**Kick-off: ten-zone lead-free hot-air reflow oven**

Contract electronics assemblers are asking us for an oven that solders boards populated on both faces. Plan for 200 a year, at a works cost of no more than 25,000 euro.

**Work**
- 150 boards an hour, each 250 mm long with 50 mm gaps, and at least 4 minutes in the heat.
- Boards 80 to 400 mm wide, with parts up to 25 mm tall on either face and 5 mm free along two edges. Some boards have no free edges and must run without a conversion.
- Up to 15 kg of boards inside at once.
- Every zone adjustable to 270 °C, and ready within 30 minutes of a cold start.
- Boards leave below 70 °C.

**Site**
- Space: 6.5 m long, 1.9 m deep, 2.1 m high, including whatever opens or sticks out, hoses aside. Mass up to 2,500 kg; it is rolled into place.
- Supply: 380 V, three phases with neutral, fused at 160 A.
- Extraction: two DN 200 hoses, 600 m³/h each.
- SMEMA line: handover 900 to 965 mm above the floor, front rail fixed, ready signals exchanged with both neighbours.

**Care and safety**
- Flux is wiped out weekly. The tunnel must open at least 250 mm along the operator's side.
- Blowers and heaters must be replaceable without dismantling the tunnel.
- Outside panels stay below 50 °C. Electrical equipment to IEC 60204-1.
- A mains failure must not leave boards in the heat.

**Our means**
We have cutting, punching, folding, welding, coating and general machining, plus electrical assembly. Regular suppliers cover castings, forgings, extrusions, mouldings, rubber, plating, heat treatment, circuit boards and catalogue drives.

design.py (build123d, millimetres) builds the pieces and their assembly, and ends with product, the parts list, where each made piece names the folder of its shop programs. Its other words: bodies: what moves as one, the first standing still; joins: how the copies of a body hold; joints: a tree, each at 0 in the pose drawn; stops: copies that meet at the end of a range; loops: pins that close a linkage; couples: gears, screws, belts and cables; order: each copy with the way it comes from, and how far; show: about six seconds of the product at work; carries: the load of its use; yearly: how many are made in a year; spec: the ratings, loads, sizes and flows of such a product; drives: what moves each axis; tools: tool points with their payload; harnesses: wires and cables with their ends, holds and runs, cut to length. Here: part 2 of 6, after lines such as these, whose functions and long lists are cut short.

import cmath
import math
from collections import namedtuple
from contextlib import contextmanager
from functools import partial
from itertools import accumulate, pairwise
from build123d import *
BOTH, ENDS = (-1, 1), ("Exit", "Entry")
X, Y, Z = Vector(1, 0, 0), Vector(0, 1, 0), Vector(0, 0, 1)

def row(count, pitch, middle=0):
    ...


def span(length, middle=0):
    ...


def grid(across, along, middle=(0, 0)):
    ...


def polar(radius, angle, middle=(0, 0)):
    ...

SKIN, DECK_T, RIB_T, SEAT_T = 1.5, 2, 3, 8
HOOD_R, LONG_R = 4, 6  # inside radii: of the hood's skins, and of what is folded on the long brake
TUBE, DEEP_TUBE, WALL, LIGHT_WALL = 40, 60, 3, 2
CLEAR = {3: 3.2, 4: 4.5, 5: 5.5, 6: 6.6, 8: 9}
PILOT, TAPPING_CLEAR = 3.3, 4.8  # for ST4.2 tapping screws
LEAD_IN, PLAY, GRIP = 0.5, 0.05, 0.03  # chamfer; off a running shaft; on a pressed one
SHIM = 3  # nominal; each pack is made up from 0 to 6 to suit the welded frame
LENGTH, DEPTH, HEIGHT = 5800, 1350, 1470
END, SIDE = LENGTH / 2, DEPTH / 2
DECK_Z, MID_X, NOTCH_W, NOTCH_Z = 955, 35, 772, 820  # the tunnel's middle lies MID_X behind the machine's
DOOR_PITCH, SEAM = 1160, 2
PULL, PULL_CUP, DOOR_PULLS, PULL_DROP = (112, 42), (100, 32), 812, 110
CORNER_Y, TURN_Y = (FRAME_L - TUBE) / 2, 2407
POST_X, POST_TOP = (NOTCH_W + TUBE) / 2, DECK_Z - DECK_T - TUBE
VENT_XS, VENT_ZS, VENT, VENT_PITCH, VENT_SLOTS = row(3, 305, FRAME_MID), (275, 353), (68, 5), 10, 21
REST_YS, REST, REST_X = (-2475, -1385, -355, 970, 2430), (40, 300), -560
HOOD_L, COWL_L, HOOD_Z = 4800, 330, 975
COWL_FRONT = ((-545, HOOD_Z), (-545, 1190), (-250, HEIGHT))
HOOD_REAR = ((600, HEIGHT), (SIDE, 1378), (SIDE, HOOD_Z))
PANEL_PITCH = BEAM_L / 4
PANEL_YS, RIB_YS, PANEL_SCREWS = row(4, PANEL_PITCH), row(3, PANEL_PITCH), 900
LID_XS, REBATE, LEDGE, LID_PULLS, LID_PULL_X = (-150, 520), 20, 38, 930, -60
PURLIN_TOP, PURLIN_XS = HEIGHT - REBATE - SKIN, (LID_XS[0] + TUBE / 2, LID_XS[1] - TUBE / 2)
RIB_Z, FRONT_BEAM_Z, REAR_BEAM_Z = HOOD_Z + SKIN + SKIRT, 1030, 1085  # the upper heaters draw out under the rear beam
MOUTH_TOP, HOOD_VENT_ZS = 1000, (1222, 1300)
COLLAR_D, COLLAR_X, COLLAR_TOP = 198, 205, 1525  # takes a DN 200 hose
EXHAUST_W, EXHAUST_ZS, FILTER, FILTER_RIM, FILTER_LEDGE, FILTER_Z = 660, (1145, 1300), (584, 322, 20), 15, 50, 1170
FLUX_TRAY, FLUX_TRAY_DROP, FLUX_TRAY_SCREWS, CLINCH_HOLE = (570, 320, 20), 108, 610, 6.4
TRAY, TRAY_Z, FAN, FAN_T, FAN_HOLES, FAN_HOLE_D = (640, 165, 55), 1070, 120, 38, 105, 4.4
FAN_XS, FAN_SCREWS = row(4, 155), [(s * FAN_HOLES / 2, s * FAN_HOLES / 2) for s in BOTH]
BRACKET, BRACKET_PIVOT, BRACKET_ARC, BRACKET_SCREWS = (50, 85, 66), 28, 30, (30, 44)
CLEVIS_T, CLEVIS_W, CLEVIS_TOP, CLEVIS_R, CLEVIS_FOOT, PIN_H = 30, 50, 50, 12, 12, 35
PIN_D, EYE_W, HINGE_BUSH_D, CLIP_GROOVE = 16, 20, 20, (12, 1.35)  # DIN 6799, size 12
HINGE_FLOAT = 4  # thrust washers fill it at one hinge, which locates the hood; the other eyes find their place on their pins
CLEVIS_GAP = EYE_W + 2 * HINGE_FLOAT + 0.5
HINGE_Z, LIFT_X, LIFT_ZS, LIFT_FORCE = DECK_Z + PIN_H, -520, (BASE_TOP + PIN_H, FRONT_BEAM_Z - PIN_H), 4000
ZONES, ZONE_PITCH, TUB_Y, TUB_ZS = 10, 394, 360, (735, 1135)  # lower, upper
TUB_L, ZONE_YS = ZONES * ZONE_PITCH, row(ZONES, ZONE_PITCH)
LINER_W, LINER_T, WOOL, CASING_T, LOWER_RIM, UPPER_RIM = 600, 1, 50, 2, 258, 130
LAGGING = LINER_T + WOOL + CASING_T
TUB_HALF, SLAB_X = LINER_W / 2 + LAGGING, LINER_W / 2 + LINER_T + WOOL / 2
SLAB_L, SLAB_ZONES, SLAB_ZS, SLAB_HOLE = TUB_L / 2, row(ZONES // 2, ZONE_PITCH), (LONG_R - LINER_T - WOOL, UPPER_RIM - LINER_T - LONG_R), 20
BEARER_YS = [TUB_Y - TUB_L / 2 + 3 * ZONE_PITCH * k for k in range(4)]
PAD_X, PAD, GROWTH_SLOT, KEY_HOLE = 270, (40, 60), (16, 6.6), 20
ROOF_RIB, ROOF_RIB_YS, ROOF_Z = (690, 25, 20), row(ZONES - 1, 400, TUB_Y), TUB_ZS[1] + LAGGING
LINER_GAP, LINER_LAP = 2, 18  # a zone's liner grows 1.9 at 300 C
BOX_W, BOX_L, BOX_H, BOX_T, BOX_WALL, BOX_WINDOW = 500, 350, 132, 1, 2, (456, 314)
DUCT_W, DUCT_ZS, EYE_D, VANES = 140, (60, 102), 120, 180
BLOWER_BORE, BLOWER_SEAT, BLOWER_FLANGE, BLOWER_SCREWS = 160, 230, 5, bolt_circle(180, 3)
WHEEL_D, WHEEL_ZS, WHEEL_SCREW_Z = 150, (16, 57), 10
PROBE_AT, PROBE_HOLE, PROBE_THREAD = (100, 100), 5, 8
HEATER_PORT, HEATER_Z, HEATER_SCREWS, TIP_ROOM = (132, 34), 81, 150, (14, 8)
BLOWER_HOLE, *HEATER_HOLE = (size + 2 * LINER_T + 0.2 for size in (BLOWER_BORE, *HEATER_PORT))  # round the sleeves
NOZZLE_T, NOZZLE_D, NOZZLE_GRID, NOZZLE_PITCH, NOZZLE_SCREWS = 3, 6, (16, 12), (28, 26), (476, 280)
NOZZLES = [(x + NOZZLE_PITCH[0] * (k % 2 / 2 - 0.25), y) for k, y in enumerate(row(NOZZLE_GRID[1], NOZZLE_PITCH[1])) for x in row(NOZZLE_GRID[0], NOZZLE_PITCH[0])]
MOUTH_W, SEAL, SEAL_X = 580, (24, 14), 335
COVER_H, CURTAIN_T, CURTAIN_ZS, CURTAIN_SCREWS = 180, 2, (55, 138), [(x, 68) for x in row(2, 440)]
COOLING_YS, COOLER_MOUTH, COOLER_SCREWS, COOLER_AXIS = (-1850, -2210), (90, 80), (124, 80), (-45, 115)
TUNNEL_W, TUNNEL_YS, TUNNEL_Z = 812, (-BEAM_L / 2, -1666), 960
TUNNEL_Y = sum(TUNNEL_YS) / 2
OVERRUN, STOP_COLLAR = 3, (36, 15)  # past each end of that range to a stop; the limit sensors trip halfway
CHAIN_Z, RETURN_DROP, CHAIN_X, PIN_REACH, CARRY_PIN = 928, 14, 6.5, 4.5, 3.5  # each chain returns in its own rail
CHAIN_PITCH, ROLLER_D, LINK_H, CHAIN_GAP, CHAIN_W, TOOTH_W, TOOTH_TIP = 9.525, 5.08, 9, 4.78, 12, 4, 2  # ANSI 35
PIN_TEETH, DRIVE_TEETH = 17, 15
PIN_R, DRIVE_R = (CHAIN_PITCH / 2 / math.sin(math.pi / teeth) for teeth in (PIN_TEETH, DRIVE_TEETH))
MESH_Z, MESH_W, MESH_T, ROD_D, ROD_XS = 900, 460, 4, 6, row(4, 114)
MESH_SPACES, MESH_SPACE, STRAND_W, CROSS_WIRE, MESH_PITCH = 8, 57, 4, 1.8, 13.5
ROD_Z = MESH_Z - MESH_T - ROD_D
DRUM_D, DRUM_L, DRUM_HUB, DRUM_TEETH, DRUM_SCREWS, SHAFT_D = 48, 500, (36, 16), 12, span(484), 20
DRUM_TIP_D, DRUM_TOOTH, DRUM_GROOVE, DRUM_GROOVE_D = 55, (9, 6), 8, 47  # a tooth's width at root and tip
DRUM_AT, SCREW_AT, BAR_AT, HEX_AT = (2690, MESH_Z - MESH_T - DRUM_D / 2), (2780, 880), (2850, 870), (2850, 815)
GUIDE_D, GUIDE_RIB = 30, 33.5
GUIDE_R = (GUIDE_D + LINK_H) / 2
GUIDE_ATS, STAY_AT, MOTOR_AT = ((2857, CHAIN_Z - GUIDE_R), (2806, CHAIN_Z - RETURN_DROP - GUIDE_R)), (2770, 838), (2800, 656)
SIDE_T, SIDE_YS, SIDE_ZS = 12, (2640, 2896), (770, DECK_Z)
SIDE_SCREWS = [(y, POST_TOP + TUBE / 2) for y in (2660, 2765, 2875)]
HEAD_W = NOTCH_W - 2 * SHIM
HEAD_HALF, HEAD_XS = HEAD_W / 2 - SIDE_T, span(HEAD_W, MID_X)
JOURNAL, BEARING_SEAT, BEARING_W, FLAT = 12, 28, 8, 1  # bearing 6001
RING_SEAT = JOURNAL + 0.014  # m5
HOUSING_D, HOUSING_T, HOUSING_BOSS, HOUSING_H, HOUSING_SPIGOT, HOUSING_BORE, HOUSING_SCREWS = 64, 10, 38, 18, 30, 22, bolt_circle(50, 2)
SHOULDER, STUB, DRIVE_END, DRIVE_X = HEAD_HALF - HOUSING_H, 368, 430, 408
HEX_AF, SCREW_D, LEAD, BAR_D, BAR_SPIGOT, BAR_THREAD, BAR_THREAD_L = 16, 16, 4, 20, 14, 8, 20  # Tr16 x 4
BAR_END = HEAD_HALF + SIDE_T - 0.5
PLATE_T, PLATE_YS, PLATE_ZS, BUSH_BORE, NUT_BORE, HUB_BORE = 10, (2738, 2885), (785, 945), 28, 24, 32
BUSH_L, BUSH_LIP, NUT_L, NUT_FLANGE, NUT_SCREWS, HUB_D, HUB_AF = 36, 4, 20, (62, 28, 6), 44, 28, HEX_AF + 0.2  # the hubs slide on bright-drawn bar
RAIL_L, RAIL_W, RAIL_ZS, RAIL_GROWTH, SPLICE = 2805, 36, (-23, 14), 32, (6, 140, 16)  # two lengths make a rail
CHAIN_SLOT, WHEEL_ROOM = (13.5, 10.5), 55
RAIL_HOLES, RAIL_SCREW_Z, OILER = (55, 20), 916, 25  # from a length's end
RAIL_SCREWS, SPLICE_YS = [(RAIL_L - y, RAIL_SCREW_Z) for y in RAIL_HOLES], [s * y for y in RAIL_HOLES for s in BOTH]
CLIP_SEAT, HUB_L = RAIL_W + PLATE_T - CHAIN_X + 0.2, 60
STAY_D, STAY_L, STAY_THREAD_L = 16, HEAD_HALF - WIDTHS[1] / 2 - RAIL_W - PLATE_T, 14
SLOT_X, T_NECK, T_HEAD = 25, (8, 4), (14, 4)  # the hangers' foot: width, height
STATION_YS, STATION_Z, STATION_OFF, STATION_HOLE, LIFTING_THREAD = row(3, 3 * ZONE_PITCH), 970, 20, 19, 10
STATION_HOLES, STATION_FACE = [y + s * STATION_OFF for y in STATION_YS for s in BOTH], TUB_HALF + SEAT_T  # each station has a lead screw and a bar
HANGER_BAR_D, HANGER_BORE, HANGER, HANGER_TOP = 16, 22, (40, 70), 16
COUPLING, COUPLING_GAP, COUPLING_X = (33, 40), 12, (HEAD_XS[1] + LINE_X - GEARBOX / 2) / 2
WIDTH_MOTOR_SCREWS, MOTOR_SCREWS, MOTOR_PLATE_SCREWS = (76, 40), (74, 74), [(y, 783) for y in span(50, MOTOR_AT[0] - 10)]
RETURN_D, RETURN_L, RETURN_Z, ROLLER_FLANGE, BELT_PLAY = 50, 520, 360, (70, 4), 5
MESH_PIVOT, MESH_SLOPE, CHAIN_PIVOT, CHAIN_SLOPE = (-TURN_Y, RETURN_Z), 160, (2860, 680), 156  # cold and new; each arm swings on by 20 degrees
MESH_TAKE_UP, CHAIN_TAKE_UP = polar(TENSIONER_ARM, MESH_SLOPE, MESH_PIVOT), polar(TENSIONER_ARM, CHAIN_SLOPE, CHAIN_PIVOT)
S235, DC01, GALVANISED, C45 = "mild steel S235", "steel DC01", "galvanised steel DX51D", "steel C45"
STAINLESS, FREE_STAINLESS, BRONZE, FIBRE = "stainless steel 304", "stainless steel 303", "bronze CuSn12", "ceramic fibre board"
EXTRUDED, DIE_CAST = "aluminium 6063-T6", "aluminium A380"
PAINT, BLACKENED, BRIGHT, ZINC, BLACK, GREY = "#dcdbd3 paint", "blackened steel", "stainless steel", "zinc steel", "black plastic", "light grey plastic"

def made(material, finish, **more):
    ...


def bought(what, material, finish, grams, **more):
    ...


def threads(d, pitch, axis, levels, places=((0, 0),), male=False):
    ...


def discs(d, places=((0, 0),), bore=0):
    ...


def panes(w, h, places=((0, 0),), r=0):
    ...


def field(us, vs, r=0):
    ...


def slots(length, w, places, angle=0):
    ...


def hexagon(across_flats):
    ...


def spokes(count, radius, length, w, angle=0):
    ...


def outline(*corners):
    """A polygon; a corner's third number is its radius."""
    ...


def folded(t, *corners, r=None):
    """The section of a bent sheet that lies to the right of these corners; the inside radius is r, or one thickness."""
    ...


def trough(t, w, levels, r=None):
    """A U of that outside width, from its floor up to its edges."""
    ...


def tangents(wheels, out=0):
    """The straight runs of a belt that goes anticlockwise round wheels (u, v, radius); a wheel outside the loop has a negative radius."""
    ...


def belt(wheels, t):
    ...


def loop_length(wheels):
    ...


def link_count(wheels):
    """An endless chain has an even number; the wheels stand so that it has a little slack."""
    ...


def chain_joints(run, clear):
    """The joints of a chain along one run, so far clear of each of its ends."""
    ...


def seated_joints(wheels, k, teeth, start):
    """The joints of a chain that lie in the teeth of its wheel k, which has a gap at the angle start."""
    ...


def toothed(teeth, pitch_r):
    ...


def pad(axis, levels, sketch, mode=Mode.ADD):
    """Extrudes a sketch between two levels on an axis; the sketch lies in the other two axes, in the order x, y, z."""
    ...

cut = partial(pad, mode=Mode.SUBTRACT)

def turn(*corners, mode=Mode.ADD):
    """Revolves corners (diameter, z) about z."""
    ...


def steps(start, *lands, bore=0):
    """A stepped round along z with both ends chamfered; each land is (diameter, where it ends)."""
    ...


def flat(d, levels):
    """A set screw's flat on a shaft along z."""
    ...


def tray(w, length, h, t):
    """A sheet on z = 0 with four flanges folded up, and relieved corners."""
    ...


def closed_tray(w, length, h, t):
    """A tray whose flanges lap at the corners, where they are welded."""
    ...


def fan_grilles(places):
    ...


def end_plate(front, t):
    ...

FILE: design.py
@made(DC01, PAINT)
def make_hood_rear_panel():
    with BuildPart() as panel:
        x, z = LID_XS[1], HEIGHT - REBATE
        pad("y", span(PANEL_PITCH - 1), folded(SKIN, (x - LEDGE, z), (x, z), (x, HEIGHT), *HOOD_REAR, (SIDE - REBATE, HOOD_Z), r=HOOD_R))
        cut("z", (PURLIN_TOP, z), discs(CLEAR[5], [(PURLIN_XS[1], y) for y in span(PANEL_SCREWS)]))
        cut("x", (SIDE - SKIN, SIDE), discs(CLEAR[6], [(y, REAR_BEAM_Z + DEEP_TUBE / 2) for y in span(PANEL_SCREWS)]))
        cut("x", (SIDE - SKIN, SIDE), slots(*VENT, [(y, z) for y in row(4 * VENT_SLOTS, VENT_PITCH) for z in HOOD_VENT_ZS], 90))
    return panel.part


@made(DC01, PAINT)
def make_top_lid():
    with BuildPart() as lid:
        tray(PANEL_PITCH - SEAM, LID_XS[1] - LID_XS[0] - 2 * HOOD_R, REBATE, SKIN)
        cut("z", (0, SKIN), panes(*PULL_CUP, [(u, LID_PULL_X) for u in span(LID_PULLS)]))
    return lid.part


@made(DC01, PAINT)
def make_cowl():
    with BuildPart() as cowl:
        pad("y", span(COWL_L - SKIN), folded(SKIN, *COWL_FRONT, *HOOD_REAR, r=HOOD_R))
        cut("z", (HEIGHT - SKIN, HEIGHT), discs(COLLAR_D + 0.4, [(COLLAR_X, 0)]))
    return cowl.part


@made(DC01, PAINT)
def make_entry_cowl_end():
    with BuildPart() as plate:
        end_plate(COWL_FRONT, SKIN)
    return plate.part


COWL_END, TRAY_Y, TRAY_MID_Z = HOOD_L / 2 + COWL_L, TRAY[1] / 2 - END, TRAY_Z - TRAY[2] / 2
TRAY_FIXINGS = grid(TRAY[0] + 2 * BRACKET_SCREWS[0], BRACKET_SCREWS[1], (MID_X, TRAY_MID_Z))
TRAY_PIVOTS = [-COWL_END - BRACKET_PIVOT, -COWL_END - BRACKET_PIVOT - BRACKET_ARC]


@made(DC01, PAINT)
def make_exit_cowl_end():
    with BuildPart() as plate:
        end_plate(COWL_FRONT, SKIN)
        cut("y", span(SKIN), discs(PILOT, TRAY_FIXINGS))
        cut("y", span(SKIN), discs(KEY_HOLE, [(MID_X, TRAY_MID_Z)]))
    return plate.part


@made(DC01, PAINT)
def make_fan_tray():
    """It hangs with its flanges down."""
    with BuildPart() as pan:
        tray(*TRAY, SKIN)
        fan_grilles([(x, 0) for x in FAN_XS])
        cut("x", span(TRAY[0]), discs(PILOT, [(TRAY_Y - y, TRAY[2] / 2) for y in TRAY_PIVOTS]))
        cut("y", (-TRAY[1], 0), discs(KEY_HOLE, [(0, TRAY[2] / 2)]))
    return pan.part


@made(DC01, PAINT)
def make_fan_bracket():
    """The tray tilts about one screw, and the other clamps it in the arc."""
    with BuildPart() as bracket:
        pad("z", span(BRACKET[2]), folded(DECK_T, (0, -BRACKET[1]), (0, 0), (BRACKET[0], 0)))
        cut("y", (-DECK_T, 0), discs(TAPPING_CLEAR, [(BRACKET_SCREWS[0], z) for z in span(BRACKET_SCREWS[1])]))
        with BuildSketch(Plane.YZ):
            add(discs(TAPPING_CLEAR, [(-BRACKET_PIVOT, 0)]))
            with BuildLine(mode=Mode.PRIVATE):
                arc = CenterArc((-BRACKET_PIVOT, 0), BRACKET_ARC, 135, 90)
            SlotArc(arc.edge(), TAPPING_CLEAR)
        extrude(amount=DECK_T, dir=X, mode=Mode.SUBTRACT)
    return bracket.part


AXIAL_FAN = "axial fan 120 x 38 with shaded-pole motor and finger guard, 230 V 20 W, 2600 rpm"


@bought(AXIAL_FAN, DIE_CAST, "black paint", 400)
def make_fan_frame():
    with BuildPart() as frame:
        pad("z", (0, FAN_T), panes(FAN, FAN, r=6))
        cut("z", (0, FAN_T), discs(FAN - 4))
        for d in (56, 72, 88, 104):
            pad("z", (FAN_T - 2, FAN_T), discs(d, bore=d - 4))
        pad("z", (FAN_T - 2, FAN_T), spokes(4, 39, 40, 4))
        pad("z", (FAN_T - 6, FAN_T), discs(44))
        pad("z", (10, FAN_T - 6), discs(8))
        cut("z", (0, FAN_T), discs(FAN_HOLE_D, grid(FAN_HOLES, FAN_HOLES)))
    return frame.part


@bought(AXIAL_FAN, "PBT-GF30", BLACK, 130)
def make_fan_rotor():
    with BuildPart() as blade:
        pad("x", (20, 54), outline((-12, 7), (-12, 9), (12, 28), (12, 26)))
    with BuildPart() as rotor:
        pad("z", (4, FAN_T - 6.1), discs(50))
        with PolarLocations(0, 5):
            add(blade.part)
        cut("z", (9.9, FAN_T), discs(8.1))
    return rotor.part


@made(STAINLESS, BRIGHT)
def make_exhaust_box():
    with BuildPart() as box:
        h = EXHAUST_ZS[1] - EXHAUST_ZS[0]
        pad("y", span(COWL_L - SKIN), trough(BOX_T, EXHAUST_W, (0, h)))
        cut("z", (0, BOX_T), discs(COLLAR_D - 4 * BOX_T, [(COLLAR_X - MID_X, 0)]))
    return box.part


@made(STAINLESS, BRIGHT)
def make_exhaust_collar():
    with BuildPart() as collar:
        pad("z", (0, COLLAR_TOP - EXHAUST_ZS[1]), discs(COLLAR_D, bore=COLLAR_D - 2 * BOX_T))
    return collar.part


@made(STAINLESS, BRIGHT)
def make_filter_ledge():
    with BuildPart() as ledge:
        pad("y", span(COWL_L - 3), folded(SKIN, (FILTER_LEDGE, 0), (SKIN, 0), (SKIN, -22)))
        cut("z", (0, SKIN), discs(CLINCH_HOLE, [((EXHAUST_W - FLUX_TRAY_SCREWS) / 2 - BOX_T, 0)]))
    return ledge.part


@bought("flux filter 584 x 322 x 20, stainless mesh in a flanged frame, with a sealing lip along each side", STAINLESS, BRIGHT, 1500)
def make_flux_filter():
    """Its flanges lie on the ledges and its lips on the box's end walls. Lifted at the front and drawn forward, it drops out by hand."""
    with BuildPart() as frame:
        w, length, h = FILTER
        pad("z", (0, SKIN), panes(w, COWL_L - SKIN - 2 * PLAY))
        pad("z", (SKIN - h, 0), panes(w - 2 * FILTER_RIM, length))
        cut("z", (-h, SKIN), panes(14, length - 30, [(x, 0) for x in row(27, 20)]))
    return frame.part


@made(STAINLESS, BRIGHT)
def make_flux_tray():
    """It hangs under the ledges on thumb screws of its own and catches what drips; the fumes pass round its ends."""
    w, length, h = FLUX_TRAY
    with BuildPart() as lug:
        pad("y", span(60), folded(BOX_T, (w / 2 - BOX_T, h), (w / 2 - BOX_T, FLUX_TRAY_DROP), (FLUX_TRAY_SCREWS / 2 + 12, FLUX_TRAY_DROP)))
        cut("z", span(2 * BOX_T, FLUX_TRAY_DROP), slots(10, CLEAR[5], [(FLUX_TRAY_SCREWS / 2, 0)]))
    with BuildPart() as pan:
        closed_tray(w, length, h, BOX_T)
        with PolarLocations(0, 2):
            add(lug.part)
    return pan.part


@made("silicone", "white rubber")
def make_rest_pad():
    with BuildPart() as rest:
        pad("z", (0, HOOD_Z - DECK_Z), panes(*REST))
    return rest.part


# ---------------------------------------------------------------- hinges and actuators
@made(S235, PAINT)
def make_clevis():
    with BuildPart() as clevis:
        pad("z", (0, CLEVIS_TOP), panes(CLEVIS_T, CLEVIS_W))
        fillet(clevis.edges().filter_by(Axis.Y).group_by(Axis.Z)[-1], CLEVIS_R)
        cut("z", (CLEVIS_FOOT, CLEVIS_TOP), panes(CLEVIS_T, CLEVIS_GAP))
        cut("y", span(CLEVIS_W), discs(PIN_D, [(0, PIN_H)]))
    return clevis.part


@made(C45, BLACKENED)
def make_clevis_pin():
    with BuildPart() as pin:
        d, groove = PIN_D - 0.2, CLEVIS_W + 0.2
        steps(-6, (22, 0), (d, groove), (CLIP_GROOVE[0], groove + CLIP_GROOVE[1]), (d, CLEVIS_W + 11))
    return pin.part


@made(S235, PAINT)
def make_hinge_lug():
    with BuildPart() as lug:
        top = REAR_BEAM_Z - HINGE_Z
        pad("y", span(EYE_W), outline((-20, -20, 19), (20, -20, 19), (20, 10), (35, top), (-5, top), (-20, 10)))
        cut("y", span(EYE_W), discs(HINGE_BUSH_D))
    return lug.part


def sleeve(bore, d, length, flange=None):
    with BuildPart() as bush:
        pad("z", (0, length), discs(d, bore=bore))
        if flange:
            pad("z", (-flange[1], 0), discs(flange[0], bore=bore))
    return bush.part


@bought("sintered bronze bush 16 x 20 x 20", "sintered bronze", "bronze", 16)
def make_hinge_bush():
    return sleeve(PIN_D, HINGE_BUSH_D, EYE_W)


@bought("sintered bronze thrust washer 16 x 30 x 4", "sintered bronze", "bronze", 14)
def make_hinge_washer():
    return sleeve(PIN_D + 0.2, 30, HINGE_FLOAT)


ACTUATOR = "in-line screw actuator 24 V 100 W, 4000 N, stroke 400, 10 mm/s, self-locking, with limit switches and encoder"


def actuator_eye(z, toward):
    pad("y", span(EYE_W), discs(30, [(0, z)]))
    pad("y", span(EYE_W), field(span(22), (z, z + 26 * toward)))
    cut("y", span(EYE_W), discs(PIN_D, [(0, z)]))


@bought(ACTUATOR, EXTRUDED, "aluminium", 5200)
def make_actuator_case():
    with BuildPart() as case:
        steps(25, (64, 250), (50, 690))
        cut("z", (260, 690), discs(30.1))
        actuator_eye(0, 1)
    return case.part


@bought(ACTUATOR, STAINLESS, "chrome", 1400)
def make_actuator_rod():
    with BuildPart() as rod:
        length = LIFT_ZS[1] - LIFT_ZS[0]
        steps(260, (30, length - 25))
        actuator_eye(length, -1)
    return rod.part


# ---------------------------------------------------------------- chambers
def zone_ports(ys, floor, wall, probe=PROBE_HOLE):
    """For each zone, the blower's and the thermocouple's way through the floor and the heater's through the rear wall."""
    if floor:
        cut("z", floor, discs(BLOWER_HOLE, [(0, y) for y in ys]))
        cut("z", floor, discs(probe, [(PROBE_AT[0], y + PROBE_AT[1]) for y in ys]))
    if wall:
        cut("x", wall, slots(*HEATER_HOLE, [(y, HEATER_Z) for y in ys]))


def station_holes(ys):
    cut("x", span(2 * TUB_HALF), discs(STATION_HOLE, [(y, STATION_Z - TUB_ZS[0]) for y in ys]))


def liner(rim, station=0):
    """One zone's length. Only the two sleeves at its middle tie it to the casing; its rims and ends are free to slide. station: the end beside a width station."""
    with BuildPart() as tub:
        half = LINER_W / 2
        pad("y", span(ZONE_PITCH - LINER_GAP), folded(LINER_T, (-TUB_HALF, rim), (-half, rim), (-half, 0), (half, 0), (half, rim), (TUB_HALF, rim)))
        zone_ports([0], (-LINER_T, 0), (0, TUB_HALF))
        if station:
            station_holes([station * (ZONE_PITCH / 2 - STATION_OFF)])
    return tub.part


def casing(rim):
    with BuildPart() as tub:
        pad("y", span(TUB_L), trough(CASING_T, 2 * TUB_HALF, (-LAGGING, rim - LINER_T), LONG_R))
        zone_ports(ZONE_YS, (-LAGGING, 0), (0, TUB_HALF))
        cut("x", (0, TUB_HALF), discs(PILOT, [(y, HEATER_Z) for middle in ZONE_YS for y in span(HEATER_SCREWS, middle)]))
        if rim == LOWER_RIM:
            station_holes(STATION_HOLES)
    return tub.part


@made(STAINLESS, BRIGHT)
def make_lower_liner():
    return liner(LOWER_RIM)


@made(STAINLESS, BRIGHT)
def make_screw_liner():
    return liner(LOWER_RIM, 1)


@made(STAINLESS, BRIGHT)
def make_bar_liner():
    return liner(LOWER_RIM, -1)


@made(STAINLESS, BRIGHT)
def make_upper_liner():
    return liner(UPPER_RIM)


@made(STAINLESS, BRIGHT)
def make_blower_sleeve():
    """Welded in at both ends, the sleeves shut the process air out of the insulation."""
    return sleeve(BLOWER_BORE, BLOWER_BORE + 2 * LINER_T, LAGGING)


@made(STAINLESS, BRIGHT)
def make_heater_sleeve():
    with BuildPart() as port:
        pad("z", (0, LAGGING), slots(*(size + 2 * LINER_T for size in HEATER_PORT), [(0, 0)]))
        cut("z", (0, LAGGING), slots(*HEATER_PORT, [(0, 0)]))
    return port.part


@made(DC01, "grey paint")
def make_lower_casing():
    return casing(LOWER_RIM)


@made(DC01, "grey paint")
def make_upper_casing():
    return casing(UPPER_RIM)


@made(STAINLESS, BRIGHT)
def make_lower_end_wall():
    with BuildPart() as wall:
        pad("y", span(LINER_T), field(span(2 * TUB_HALF), (-LAGGING, LOWER_RIM), r=2))
        cut("y", span(LINER_T), field(span(MOUTH_W), (ROD_Z - TUB_ZS[0], 2 * LOWER_RIM), r=5))
    return wall.part


@made(STAINLESS, BRIGHT)
def make_upper_end_wall():
    with BuildPart() as wall:
        pad("y", span(LINER_T), field(span(2 * TUB_HALF), (-LAGGING, UPPER_RIM), r=2))
    return wall.part


def divider(rim):
    """Its flanges lap the gap between two liners: they are welded to one, and the other slides under them."""
    relief, top = 2.5 * LINER_T, rim - 2 * LINER_T
    pad("z", (relief, top), trough(LINER_T, LINER_W - 0.4, span(LINER_LAP)))
    pad("x", span(LINER_W - 0.4 - 2 * relief), folded(LINER_T, (LINER_LAP / 2, 0), (-LINER_LAP / 2, 0), (-LINER_LAP / 2, top)))


def rod_notches(edge):
    return panes(ROD_D + 2, ROD_D, [(x, edge) for x in ROD_XS], r=1)


@made(STAINLESS, BRIGHT)
def make_lower_divider():
    """The mesh's rods lie loose in the notches of its edge."""
    with BuildPart() as plate:
        divider(LOWER_RIM)
        edge = ROD_Z + ROD_D / 2 - TUB_ZS[0]
        cut("y", span(LINER_LAP), field(span(MOUTH_W), (edge, 2 * LOWER_RIM), r=5))
        cut("y", span(LINER_LAP), rod_notches(edge))
    return plate.part


@made(STAINLESS, BRIGHT)
def make_upper_divider():
    with BuildPart() as plate:
        divider(UPPER_RIM)
    return plate.part


@made(FIBRE, FIBRE)
def make_floor_insulation():
    with BuildPart() as slab:
        pad("z", (0, WOOL), panes(LINER_W, SLAB_L))
        zone_ports(SLAB_ZONES, (0, WOOL), None, SLAB_HOLE)
    return slab.part


@made(FIBRE, FIBRE)
def make_front_insulation():
    with BuildPart() as slab:
        pad("x", span(WOOL), field(span(SLAB_L), SLAB_ZS))
    return slab.part


@made(FIBRE, FIBRE)
def make_rear_insulation():
    with BuildPart() as slab:
        pad("x", span(WOOL), field(span(SLAB_L), SLAB_ZS))
        zone_ports(SLAB_ZONES, None, span(WOOL))
        cut("x", (WOOL / 2 - TIP_ROOM[1], WOOL / 2), slots(HEATER_SCREWS + TIP_ROOM[0], TIP_ROOM[0], [(y, HEATER_Z) for y in SLAB_ZONES]))
    return slab.part


def rim_slab(end):
    with BuildPart() as slab:
        pad("x", span(WOOL), field(span(SLAB_L), (SLAB_ZS[1], LOWER_RIM - LINER_T - LONG_R)))
        cut("x", span(WOOL), discs(SLAB_HOLE, [(y - end * SLAB_L / 2, STATION_Z - TUB_ZS[0]) for y in STATION_HOLES if y * end > 0]))
    return slab.part


@made(FIBRE, FIBRE)
def make_exit_rim_insulation():
    return rim_slab(-1)


@made(FIBRE, FIBRE)
def make_entry_rim_insulation():
    return rim_slab(1)


@made(FIBRE, FIBRE)
def make_end_insulation():
    with BuildPart() as slab:
        pad("z", (0, WOOL), panes(2 * TUB_HALF - 4 * SKIN, COVER_H - 4 * SKIN))
        cut("z", (0, TIP_ROOM[1]), discs(SLAB_HOLE, CURTAIN_SCREWS))
    return slab.part


@made(STAINLESS, BRIGHT)
def make_end_cover():
    """One flange lines the tunnel's mouth and stands at process heat, so it is bare stainless."""
    with BuildPart() as cover:
        tray(2 * TUB_HALF, COVER_H, WOOL + SKIN, SKIN)
        cut("z", (0, SKIN), discs(PILOT, CURTAIN_SCREWS))
    return cover.part


@made("silicone", "#c8552b rubber")
def make_curtain():
    with BuildPart() as curtain:
        pad("z", (0, CURTAIN_T), field(span(MOUTH_W), CURTAIN_ZS))
        cut("z", (0, CURTAIN_T), panes(3, 80, [(x, CURTAIN_ZS[1]) for x in row(19, 29)]))
        cut("z", (0, CURTAIN_T), discs(TAPPING_CLEAR, CURTAIN_SCREWS))
    return curtain.part


@made(STAINLESS, BRIGHT)
def make_curtain_strip():
    with BuildPart() as strip:
        pad("x", span(MOUTH_W), folded(SKIN, (CURTAIN_ZS[0], -9), (CURTAIN_ZS[0], 0), (CURTAIN_ZS[0] + 25, 0)))
        cut("z", (-SKIN, 0), discs(TAPPING_CLEAR, CURTAIN_SCREWS))
    return strip.part


@made("silicone", "#c8552b rubber")
def make_chamber_seal():
    """The hood's weight squeezes it from 14 to 12."""
    with BuildPart() as seal:
        pad("y", span(TUB_L), field(span(SEAL[0]), (0, SEAL[1]), r=4))
        cut("y", span(TUB_L), field(span(SEAL[0] - 5), (2.5, SEAL[1] - 2.5), r=1.5))
    return seal.part


@made(S235, "grey paint")
def make_blower_seat():
    with BuildPart() as seat:
        pad("z", (0, SEAT_T), panes(BLOWER_SEAT, BLOWER_SEAT, r=10))
        cut("z", (0, SEAT_T), discs(BLOWER_BORE))
        cut("z", (0, SEAT_T), discs(6, BLOWER_SCREWS))
        cut("z", (0, SEAT_T), discs(PROBE_THREAD, [PROBE_AT]))
    return seat.part


@made(S235, "grey paint")
def make_chamber_pad():
    with BuildPart() as plate:
        pad("z", (0, SEAT_T), panes(*PAD, r=5))
        cut("z", (0, SEAT_T), discs(6))
    return plate.part


@made(S235, "grey paint")
def make_roof_rib():
    """One crosses the upper casing between each two zones, and leads their weight into its side walls."""
    with BuildPart() as rib:
        pad("z", (0, ROOF_RIB[2]), panes(*ROOF_RIB[:2]))
    return rib.part


@made(S235, "grey paint")
def make_hanger_rib():
    """A roof rib by which the chamber hangs; each screw's shoulder is drawn tight on it."""
    with BuildPart() as rib:
        add(make_roof_rib())
        cut("z", (0, ROOF_RIB[2]), discs(8, [(s * PAD_X, 0) for s in BOTH]))
    return rib.part


EARTH_RAIL = (200, 20, 22)


@bought("earth terminal bar, 32 ways to 10 mm2, on two steel weld feet", S235, ZINC, 260)
def make_chamber_earth_bar():
    with BuildPart() as bar:
        length, w, h = EARTH_RAIL
        pad("z", (0, h / 2), panes(w, w, [(u, 0) for u in span(length - w)]))
        pad("z", (h / 2, h), panes(length, 12))
    return bar.part


def station_plate(bar_d):
    with BuildPart() as plate:
        pad("x", span(SEAT_T), field(span(90), (-55, 18), r=5))
        for d, at in ((HANGER_BAR_D, (-STATION_OFF, 0)), (bar_d, (STATION_OFF, 0)), (LIFTING_THREAD, (0, -35))):
            cut("x", span(SEAT_T), discs(d, [at]))
    return plate.part


@made(S235, "grey paint")
def make_station_plate():
    return station_plate(HANGER_BAR_D)


@made(S235, "grey paint")
def make_rear_station_plate():
    return station_plate(JOURNAL)


# ---------------------------------------------------------------- one heating module
def nozzle_box():
    """Its tapped rim lies on z = 0 and carries the nozzle plate."""
    closed_tray(BOX_W, BOX_L, BOX_H, BOX_WALL)
    cut("z", (0, BOX_WALL), panes(*BOX_WINDOW, r=5))
    cut("z", (0, BOX_WALL), discs(5, grid(*NOZZLE_SCREWS)))


@made(STAINLESS, BRIGHT)
def make_pressure_box():
    with BuildPart() as box:
        nozzle_box()
        cut("x", span(BOX_W), slots(*HEATER_PORT, [(0, BOX_H - HEATER_Z)]))
    return box.part


@made(STAINLESS, BRIGHT)
def make_distributor():
    """Four vanes stand round the wheel like a pinwheel and take the swirl out of its air."""
    with BuildPart() as vane:
        pad("y", (15, VANES / 2 - 10), folded(BOX_T, (VANES / 2 + 4, DUCT_ZS[0]), (VANES / 2 + 4, 0), (VANES / 2 - 1, 0)))
    with BuildPart() as distributor:
        pad("z", (0, BOX_T), panes(VANES, VANES, r=3))
        with PolarLocations(0, 4):
            add(vane.part)
        cut("z", (0, BOX_T), discs(BLOWER_BORE))
    return distributor.part


@made(STAINLESS, BRIGHT)
def make_intake_duct():
    with BuildPart() as duct:
        pad("x", span(BOX_W - 2 * BOX_WALL), trough(BOX_T, DUCT_W, DUCT_ZS))
        cut("z", DUCT_ZS, discs(EYE_D))
    return duct.part


@made(STAINLESS, BRIGHT)
def make_equalising_plate():
    """It roofs the intake duct, and its slots even out the pressure behind the nozzles."""
    with BuildPart() as plate:
        pad("z", (0, BOX_T), panes(BOX_W - 2 * BOX_WALL, BOX_L - 2 * BOX_WALL))
        cut("z", (0, BOX_T), slots(70, 14, [(x, s * 120) for x in row(9, PROBE_AT[0] / 2) for s in BOTH], 90))
    return plate.part


@made("aluminium 5052-H32", "aluminium")
def make_nozzle_plate():
    with BuildPart() as plate:
        pad("z", (0, NOZZLE_T), panes(BOX_W, BOX_L))
        cut("z", (0, NOZZLE_T), discs(NOZZLE_D, NOZZLES))
        cut("z", (0, NOZZLE_T), discs(CLEAR[6], grid(*NOZZLE_SCREWS)))  # wide for M5: hot, each hole moves 0.5 on the box
    return plate.part


BLOWER = "long-shaft oven motor with insulated plug, flange gasket, caged cooling disc and thermal contact, 380 V three-phase 120 W, 2800 rpm, class H"
SEAT_Z = -LAGGING - SEAT_T
BLOWER_LEAD = (78, 0, SEAT_Z - 105)


@bought(BLOWER, DIE_CAST, "aluminium", 4900)
def make_blower_motor():
    with BuildPart() as motor:
        flange = SEAT_Z - BLOWER_FLANGE
        steps(flange, (200, SEAT_Z), (BLOWER_BORE - 2, 0))
        pad("z", (flange - 30, flange), spokes(20, 46, 6, 8))
        steps(flange - 155, (80, flange - 145), (92, flange - 40), (104, flange - 30))
        pad("z", (flange - 140, flange - 40), spokes(12, 48, 8, 3))
        pad("x", (40, BLOWER_LEAD[0]), panes(56, 56, [BLOWER_LEAD[1:]]))
        cut("z", (flange - 130, 0), discs(JOURNAL + 0.1))
        cut("z", (flange, SEAT_Z), discs(CLEAR[6], BLOWER_SCREWS))
    return motor.part


@bought(BLOWER, STAINLESS, BRIGHT, 310)
def make_blower_shaft():
    with BuildPart() as shaft:
        flange = SEAT_Z - BLOWER_FLANGE
        steps(flange - 129.9, (JOURNAL, flange - 18), (70, flange - 14), (JOURNAL, WHEEL_ZS[0] + 4))
        flat(JOURNAL, (2, WHEEL_ZS[0] + 4))
    return shaft.part


def hub_thread(z):
    return threads(6, 1, "y", (-JOURNAL, -JOURNAL / 2), [(0, z)])


def hub(levels, screw_z):
    """A hub along z with a tapped hole over the shaft's flat."""
    pad("z", levels, discs(2 * JOURNAL))
    cut("z", levels, discs(JOURNAL))
    cut("y", (-JOURNAL, 0), discs(6, [(0, screw_z)]))


@bought("centrifugal wheel 150 x 40, stainless, bore 12", STAINLESS, BRIGHT, 300, threads=hub_thread(WHEEL_SCREW_Z))
def make_blower_wheel():
    with BuildPart() as wheel:
        back, front = WHEEL_ZS
        pad("z", (back, back + 1), discs(WHEEL_D))
        pad("z", (back + 1, front - 1), spokes(24, 67, 14, 0.8, 35))
        pad("z", (front - 1, front), discs(WHEEL_D, bore=EYE_D))
        hub((4, back + 1), WHEEL_SCREW_Z)
    return wheel.part


HEATER_LEAD = (TUB_HALF + 27, 0, HEATER_Z)


@bought("flat-tube air heater with lengthwise fins, 220 V 4000 W, on a flange with gasket, insulated plug and covered ceramic terminals", STAINLESS, BRIGHT, 2600)
def make_heater():
    """The air runs between the fins from both ends, and drops between the bare tubes into the blower's eye."""
    with BuildPart() as heater:
        middle, tip = [(0, HEATER_Z)], 20 - BOX_W / 2
        pad("x", (TUB_HALF, TUB_HALF + 2), panes(HEATER_SCREWS + 20, 50, middle, r=4))
        pad("x", (LINER_W / 2, TUB_HALF), slots(HEATER_PORT[0] - 2, HEATER_PORT[1] - 2, middle))
        pad("x", (TUB_HALF + 2, HEATER_LEAD[0]), panes(110, 30, middle))
        pad("x", (tip, LINER_W / 2), slots(24, 7, [(y, HEATER_Z) for y in row(4, 29)], 90))
        for s in BOTH:
            pad("x", (s * tip, -s * EYE_D / 2), panes(116, 0.8, [(0, z) for z in row(5, 5, HEATER_Z)]))
        cut("x", (TUB_HALF, TUB_HALF + 2), discs(TAPPING_CLEAR, [(y, HEATER_Z) for y in span(HEATER_SCREWS)]))
    return heater.part


PROBE_END = SEAT_Z - 40


@bought("duplex thermocouple type K, probe 3 x 180, gland M8 x 1", STAINLESS, BRIGHT, 30, threads=threads(PROBE_THREAD, 1, "z", (SEAT_Z, SEAT_Z + 7), male=True))
def make_thermocouple():
    with BuildPart() as probe:
        steps(PROBE_END, (6, SEAT_Z), (PROBE_THREAD, SEAT_Z + 7), (3, BOX_H - 12))
        pad("z", (SEAT_Z - 12, SEAT_Z), hexagon(12))
    return probe.part


# ---------------------------------------------------------------- one cooling module
@made(STAINLESS, BRIGHT)
def make_cooling_tunnel():
    """It hangs with its sides down, and leads spent air and fumes from the last zone to the exit's exhaust."""
    with BuildPart() as tunnel:
        mouths = [(0, TUNNEL_Y - y) for y in COOLING_YS]
        pad("y", span(TUNNEL_YS[1] - TUNNEL_YS[0]), trough(SKIN, TUNNEL_W, (-SKIN, TUB_ZS[1] - TUNNEL_Z)))
        cut("z", (-SKIN, 0), panes(*COOLER_MOUTH, mouths, r=3))
        cut("z", (-SKIN, 0), discs(PILOT, [hole for at in mouths for hole in grid(*COOLER_SCREWS, at)]))
    return tunnel.part


@made(STAINLESS, BRIGHT)
def make_cooling_plenum():
    with BuildPart() as plenum:
        nozzle_box()
    return plenum.part


COOLER = "centrifugal blower 140 with external-rotor motor and finger guard, 230 V 100 W, 2600 rpm"
COOLER_LEAD = (55, COOLER_AXIS[0], -COOLER_AXIS[1])


@bought(COOLER, GALVANISED, ZINC, 1700)
def make_cooling_blower():
    with BuildPart() as scroll:
        axis, (w, length) = [COOLER_LEAD[1:]], COOLER_MOUTH
        pad("x", span(w + 4), discs(184, axis))
        pad("z", (-COOLER_AXIS[1], 0), panes(w + 4, length + 4))
        pad("z", (-2, 0), panes(COOLER_SCREWS[0] + 16, COOLER_SCREWS[1] + 24, r=4))
        cut("x", span(w), discs(180, axis))
        cut("z", (-COOLER_AXIS[1], 0), panes(w, length))
        cut("x", (-w, 0), discs(EYE_D, axis))
        pad("x", (-w / 2 - 2, -w / 2), panes(1.6, EYE_D, [(y, axis[0][1]) for y in row(15, 7.5, axis[0][0])]))
        pad("x", (0, COOLER_LEAD[0]), discs(60, axis))
        cut("z", (-2, 0), discs(TAPPING_CLEAR, grid(*COOLER_SCREWS)))
    return scroll.part


@bought(COOLER, GALVANISED, ZINC, 900)
def make_cooling_rotor():
    with BuildPart() as rotor:
        steps(-4, (72, 38), (140, 40))
        pad("z", (-39, 38), spokes(24, 63, 12, 0.8, 35))
        pad("z", (-40, -39), discs(140, bore=114))
        cut("z", (-0.1, 40), discs(60.1))
    return rotor.part


# ---------------------------------------------------------------- conveyor heads; their plates have the origin on the lead screw
def in_head(places):
    return [(y - SCREW_AT[0], z - SCREW_AT[1]) for y, z in places]


def head_plate(t, ys, zs):
    pad("x", span(t), field(*zip(*in_head(zip(ys, zs))), r=6))


SHAFT_ATS = (DRUM_AT, SCREW_AT, HEX_AT)


@made(S235, BLACKENED)
def make_side_plate():
    with BuildPart() as plate:
        head_plate(SIDE_T, SIDE_YS, SIDE_ZS)
        for d, places in ((HOUSING_SPIGOT, SHAFT_ATS), (BAR_SPIGOT, [BAR_AT]), (CLEAR[6], [*SIDE_SCREWS, STAY_AT]), (6, MOTOR_PLATE_SCREWS),
                          (5, [(y + u, z + v) for y, z in SHAFT_ATS for u, v in HOUSING_SCREWS] + grid(*WIDTH_MOTOR_SCREWS, SCREW_AT))):
            cut("x", span(SIDE_T), discs(d, in_head(places)))
    return plate.part


@made(STAINLESS, BRIGHT)
def make_head_shim():
    """It drops over the side plate's screws, fills the gap to the deck rail and sets the head in line with the tunnel."""
    with BuildPart() as shim:
        head_plate(SHIM, (SIDE_YS[0] + 5, SIDE_YS[1] - 5), (POST_TOP + 2, POST_TOP + TUBE - 2))
        cut("x", span(SHIM), slots(TUBE + 8, 8, in_head((y, POST_TOP) for y, _ in SIDE_SCREWS), 90))
    return shim.part


@made("aluminium 6061-T6", "aluminium")
def make_bearing_housing():
    with BuildPart() as housing:
        steps(-4, (HOUSING_SPIGOT - PLAY, 0), (HOUSING_D, HOUSING_T), (HOUSING_BOSS, HOUSING_H), bore=HOUSING_BORE)
        floor = HOUSING_H - BEARING_W - 0.3
        turn((0, floor), (BEARING_SEAT, floor), (BEARING_SEAT, HOUSING_H - LEAD_IN), (BEARING_SEAT + 2 * LEAD_IN, HOUSING_H), (0, HOUSING_H), mode=Mode.SUBTRACT)
        cut("z", (0, HOUSING_T), discs(CLEAR[5], HOUSING_SCREWS))
    return housing.part


def mesh_shaft(front):
    with BuildPart() as shaft:
        steps(-front, (RING_SEAT, -SHOULDER), (SHAFT_D - PLAY, SHOULDER), (RING_SEAT, STUB))
        for z in DRUM_SCREWS:
            flat(SHAFT_D, span(14, z))
        if front == DRIVE_END:
            flat(JOURNAL, (-DRIVE_END, -DRIVE_X))
    return shaft.part


@made(C45, "chrome")
def make_mesh_drive_shaft():
    return mesh_shaft(DRIVE_END)


@made(C45, "chrome")
def make_mesh_idler_shaft():
    return mesh_shaft(STUB)


def chain_shaft(front):
    with BuildPart() as shaft:
        steps(-front, (RING_SEAT, STUB))
        pad("z", span(2 * SHOULDER), hexagon(HEX_AF))
        if front == DRIVE_END:
            flat(JOURNAL, (-DRIVE_END, -DRIVE_X))
    return shaft.part


@made(C45, "chrome")
def make_chain_drive_shaft():
    return chain_shaft(DRIVE_END)


@made(C45, "chrome")
def make_chain_idler_shaft():
    return chain_shaft(STUB)


@made(EXTRUDED, "dark grey aluminium")
def make_mesh_drum():
    """Its teeth drive the mesh by the cross wires, and the grooves between them track it by the strands."""
    with BuildPart() as drum:
        body, (root, tip) = DRUM_L / 2 - DRUM_HUB[1], DRUM_TOOTH
        with BuildSketch(mode=Mode.PRIVATE) as teeth:
            with PolarLocations(0, DRUM_TEETH, 180 / DRUM_TEETH):
                add(outline((DRUM_D / 2 - 1, -root / 2), (DRUM_TIP_D / 2, -tip / 2), (DRUM_TIP_D / 2, tip / 2), (DRUM_D / 2 - 1, root / 2)))
        steps(-DRUM_L / 2, (DRUM_HUB[0], -body), (DRUM_D, body), (DRUM_HUB[0], DRUM_L / 2), bore=SHAFT_D)
        for z in row(MESH_SPACES, MESH_SPACE):
            pad("z", span(MESH_SPACE - DRUM_GROOVE, z), teeth.sketch)
        for z in row(MESH_SPACES - 1, MESH_SPACE):
            cut("z", span(DRUM_GROOVE, z), discs(DRUM_TIP_D) - discs(DRUM_GROOVE_D))
        cut("y", (-DRUM_D, 0), discs(6, [(0, z) for z in DRUM_SCREWS]))
    return drum.part

@made(FREE_STAINLESS, BRIGHT, threads=threads(SCREW_D, LEAD, "z", span(2 * SHOULDER), male=True))
def make_end_lead_screw():
    with BuildPart() as screw:
        rear = COUPLING_X - COUPLING_GAP / 2 - MID_X
        steps(-DRIVE_END, (RING_SEAT, -SHOULDER), (SCREW_D, SHOULDER), (RING_SEAT, rear))
        flat(JOURNAL, (-DRIVE_END, -HEAD_W / 2))
        flat(JOURNAL, (rear - 20, rear))
    return screw.part


@made(C45, "chrome")
def make_guide_bar():
    with BuildPart() as bar:
        steps(-BAR_END, (BAR_SPIGOT - PLAY, -HEAD_HALF), (BAR_D - PLAY, HEAD_HALF), (BAR_SPIGOT - PLAY, BAR_END))
        for s in BOTH:
            cut("z", (s * BAR_END, s * (BAR_END - BAR_THREAD_L)), discs(BAR_THREAD))
            cut("z", (s * BAR_END, s * (BAR_END - BAR_THREAD_L - 4)), discs(6.8))
    return bar.part


@bought("slit clamp collar 20 x 36 x 15 with its screw", C45, BLACKENED, 80)
def make_stop_collar():
    with BuildPart() as collar:
        d, length = STOP_COLLAR
        steps(0, (d, length), bore=BAR_D - PLAY)
        cut("z", (0, length), field(span(1.5), (0, d)))
    return collar.part


@made(FREE_STAINLESS, BRIGHT)
def make_rail_stay():
    """It holds the front rail's plate off the side plate."""
    with BuildPart() as stay:
        steps(-STAY_L / 2, (STAY_D, STAY_L / 2))
        for s in BOTH:
            cut("z", (s * STAY_L / 2, s * (STAY_L / 2 - STAY_THREAD_L)), discs(6))
            cut("z", (s * STAY_L / 2, s * (STAY_L / 2 - STAY_THREAD_L - 4)), discs(5))
    return stay.part


def rail_plate(rail_holes, tensioner=False):
    with BuildPart() as plate:
        head_plate(PLATE_T, PLATE_YS, PLATE_ZS)
        if tensioner:
            (y, z), outer, root = CHAIN_PIVOT, PLATE_YS[1], PLATE_ZS[0] + 10
            r = outer - y
            pad("x", span(PLATE_T), field(*zip(*in_head([(y - r, z - r), (outer, root + r)])), r=20))
            cut("x", span(PLATE_T), discs(CLEAR[8], in_head([CHAIN_PIVOT])))
        for d, places in ((BUSH_BORE, [BAR_AT]), (NUT_BORE, [SCREW_AT]), (HUB_BORE, [HEX_AT]), (CLEAR[6], [STAY_AT]), (6, GUIDE_ATS)):
            cut("x", span(PLATE_T), discs(d, in_head(places)))
        cut("x", span(PLATE_T), discs(5, [(y, 0) for y in span(NUT_SCREWS)]))
        cut("x", span(PLATE_T), rail_holes)
    return plate.part


@made(S235, BLACKENED)
def make_exit_rail_plate():
    return rail_plate(discs(CLEAR[6], in_head(RAIL_SCREWS)))


@made(S235, BLACKENED)
def make_entry_rail_plate():
    """The hot rail grows along its slot, and its tail carries the chain's tensioner."""
    y, z = RAIL_SCREWS[1]
    return rail_plate(slots(RAIL_GROWTH + 12, 8.3, in_head([(y + RAIL_GROWTH / 2, z)])), tensioner=True)


@made(BRONZE, "bronze")
def make_guide_bush():
    with BuildPart() as bush:
        steps(-BUSH_L, (BUSH_BORE + GRIP, 0), (BUSH_BORE + 6, BUSH_LIP), bore=BAR_D)
        chamfer(bush.edges().filter_by(GeomType.CIRCLE).group_by(SortBy.RADIUS)[0], LEAD_IN)
    return bush.part


@made(BRONZE, "bronze", threads=threads(SCREW_D, LEAD, "z", (-NUT_L, NUT_FLANGE[2])))
def make_lead_nut():
    with BuildPart() as nut:
        d, across_flats, t = NUT_FLANGE
        steps(-NUT_L, (NUT_BORE - 2 * PLAY, 0), (d, t), bore=SCREW_D)
        pad("z", (-NUT_L, t), panes(2 * d, across_flats), Mode.INTERSECT)
        cut("z", (0, t), discs(CLEAR[5], [(x, 0) for x in span(NUT_SCREWS)]))
    return nut.part


@made(C45, BLACKENED)
def make_pin_chain_sprocket():
    """It slides on the hexagon shaft, and its hub turns in the rail plate."""
    with BuildPart() as sprocket:
        journal = HUB_D - PLAY
        steps(0, (40, RAIL_W - CHAIN_X - 1.2), (journal, CLIP_SEAT), (26.6, CLIP_SEAT + 1.6), (journal, HUB_L))  # DIN 471, size 28
        pad("z", span(TOOTH_W), toothed(PIN_TEETH, PIN_R))
        cut("z", (-TOOTH_W, HUB_L), hexagon(HUB_AF))
    return sprocket.part


@bought("flanged sintered bronze bush 28 x 32 x 10", "sintered bronze", "bronze", 18)
def make_hub_bush():
    return sleeve(HUB_D, HUB_BORE, PLATE_T, (38, 1))


@bought("circlip DIN 471 28 x 1.5", "spring steel", BLACKENED, 3, flexible=True)
def make_circlip():
    with BuildPart() as clip:
        pad("z", (0, 1.5), discs(34, bore=26.6))
        cut("z", (0, 1.5), field(span(3), (0, 20)))
    return clip.part


GUIDE_WHEEL = "ball-bearing chain guide wheel 30 on a stud M6"


@bought(GUIDE_WHEEL, STAINLESS, BRIGHT, 25, threads=threads(6, 1, "z", (-9, 0), male=True))
def make_guide_stud():
    with BuildPart() as stud:
        steps(-9, (6, 0), (10, RAIL_W - 1))
        pad("z", (0, RAIL_W - CHAIN_X - 5.1), hexagon(13))
    return stud.part


@bought(GUIDE_WHEEL, STAINLESS, BRIGHT, 45)
def make_guide_wheel():
    """Its rib runs between the chain's plates."""
    with BuildPart() as wheel:
        (start, end), rib = span(10, RAIL_W - CHAIN_X), span(TOOTH_W, RAIL_W - CHAIN_X)
        steps(start, (GUIDE_D, rib[0]), (GUIDE_RIB, rib[1]), (GUIDE_D, end), bore=10)
    return wheel.part


# ---------------------------------------------------------------- rails, chains and mesh
@made(EXTRUDED, "black aluminium")
def make_conveyor_rail():
    """The origin is on the board's edge, level with the chain's joints. In each slot two ribs hold a run of the chain by its rollers; the hangers slide in the T-slot."""
    with BuildPart() as rail:
        length, (low, top) = span(RAIL_L), RAIL_ZS
        pad("y", length, field((-RAIL_W, 0), RAIL_ZS, r=1))
        for z in (0, -RETURN_DROP):
            cut("y", length, field((-CHAIN_SLOT[0], 1), span(CHAIN_SLOT[1], z), r=0.5))
            for s, gap in ((-1, 0), (1, 0.4)):
                pad("y", length, field(span(TOOTH_W, -CHAIN_X), (z + s * (ROLLER_D / 2 + gap), z + s * CHAIN_SLOT[1] / 2)))
        cut("y", length, field(span(T_NECK[0] + 0.4, -SLOT_X), (top - T_NECK[1], top)))
        cut("y", length, field(span(T_HEAD[0] + 1, -SLOT_X), (top - T_NECK[1] - T_HEAD[1] - 0.5, top - T_NECK[1]), r=0.4))
        cut("y", length, field((PLATE_T - RAIL_W, -CHAIN_SLOT[0] - 4), (low + 4, 1), r=0.8))
        cut("z", (low, -RETURN_DROP), panes(2 * CHAIN_SLOT[0], 2 * WHEEL_ROOM, [(0, y) for y in length], r=5))
        cut("x", (-RAIL_W, PLATE_T - RAIL_W), discs(6, [(s * (RAIL_L / 2 - y), RAIL_SCREW_Z - CHAIN_Z) for y in RAIL_HOLES for s in BOTH]))
        cut("z", (0, top), discs(6, [(-CHAIN_X, s * (RAIL_L / 2 - OILER)) for s in BOTH]))
    return rail.part


@made(STAINLESS, BRIGHT)
def make_rail_splice():
    with BuildPart() as splice:
        Box(*SPLICE)
        cut("x", span(SPLICE[0]), discs(CLEAR[6], [(y, 0) for y in SPLICE_YS]))
    return splice.part


def at_end(end, at, radius):
    return end * at[0], at[1], radius


DRUM_R, ROLLER_R = (DRUM_D + MESH_T) / 2, (RETURN_D + MESH_T) / 2
MESH_WHEELS = [at_end(-1, DRUM_AT, DRUM_R), (*MESH_TAKE_UP, ROLLER_R), *((BEARER_YS[k], RETURN_Z, -ROLLER_R) for k in (0, -1)), (TURN_Y, RETURN_Z, ROLLER_R), at_end(1, DRUM_AT, DRUM_R)]
PIN_WHEELS = [at_end(-1, GUIDE_ATS[0], GUIDE_R), at_end(-1, HEX_AT, PIN_R), *(at_end(end, GUIDE_ATS[1], -GUIDE_R) for end in BOTH),
              (*CHAIN_TAKE_UP, GUIDE_R), at_end(1, HEX_AT, PIN_R), at_end(1, GUIDE_ATS[0], GUIDE_R)]


def link_plates(wheels):
    """The links of each side are drawn as one band"""
    for s in BOTH:
        pad("x", (s * CHAIN_GAP / 2, s * CHAIN_W / 2), belt(wheels, LINK_H - 2 * PLAY))


@bought(f"stainless roller chain ANSI 35 with extended pins 3.5, endless, {link_count(PIN_WHEELS)} links", STAINLESS, BRIGHT, 4500)
def make_pin_chain():
    return pin_chain(1)


@bought(f"stainless roller chain ANSI 35 with extended pins 3.5, other hand, endless, {link_count(PIN_WHEELS)} links", STAINLESS, BRIGHT, 4500)
def make_rear_pin_chain():
    return pin_chain(-1)


def pin_chain(inward):
    runs = tangents(PIN_WHEELS)
    in_view = [(y, z) for y, z in chain_joints(runs[-1], (0, 0)) if y > COWL_END]
    in_view += [polar(GUIDE_R, angle, GUIDE_ATS[0]) for angle in (30, 60)] + [(-y, z) for y, z in chain_joints(runs[0], (0, 20))]
    joints, strips = [(s * y, z) for y, z in in_view for s in BOTH], [(0, CHAIN_Z), (0, CHAIN_Z - RETURN_DROP)]
    if inward > 0:  # the rollers on the sliding sprockets are left out
        joints += [joint for k in (1, -2) for joint in seated_joints(PIN_WHEELS, k, PIN_TEETH, 180)]
    with BuildPart() as chain:
        link_plates(PIN_WHEELS)
        for across, d in ((span(CHAIN_GAP), ROLLER_D), ((inward * CHAIN_W / 2, inward * (CHAIN_X + PIN_REACH)), CARRY_PIN)):
            pad("x", across, discs(d, joints))
            pad("x", across, panes(2 * COWL_END - 10, d, strips))  # in the tunnel, rollers and pins are strips
    return chain.part


@bought(f"stainless wire mesh belt 460 wide, {MESH_SPACES} spaces, cross wires at {MESH_PITCH}, closed by a splice wire, {loop_length(MESH_WHEELS) / 1000:.2f} m", STAINLESS, "dark grey steel", 11000)
def make_mesh_belt():
    with BuildSketch() as gaps:
        for end in BOTH:
            middle = end * DRUM_AT[0], DRUM_AT[1]
            add(discs(DRUM_TIP_D + 2, [middle]))
            with Locations(middle):
                add(spokes(DRUM_TEETH, DRUM_R, 2 * MESH_T, CROSS_WIRE), mode=Mode.SUBTRACT)
    with BuildPart() as mesh:
        pad("x", span(MESH_W), belt(MESH_WHEELS, MESH_T - 2 * PLAY))
        with Locations((0, 0, MESH_Z)):  # the weave is drawn coarse, and on the carrying run and the drums only
            with GridLocations(MESH_SPACE, 76, MESH_SPACES, 70):
                Box(MESH_SPACE - STRAND_W, 72, 3 * MESH_T, mode=Mode.SUBTRACT)
        for x in row(MESH_SPACES, MESH_SPACE):
            cut("x", span(MESH_SPACE - STRAND_W, x), gaps.sketch)
    return mesh.part
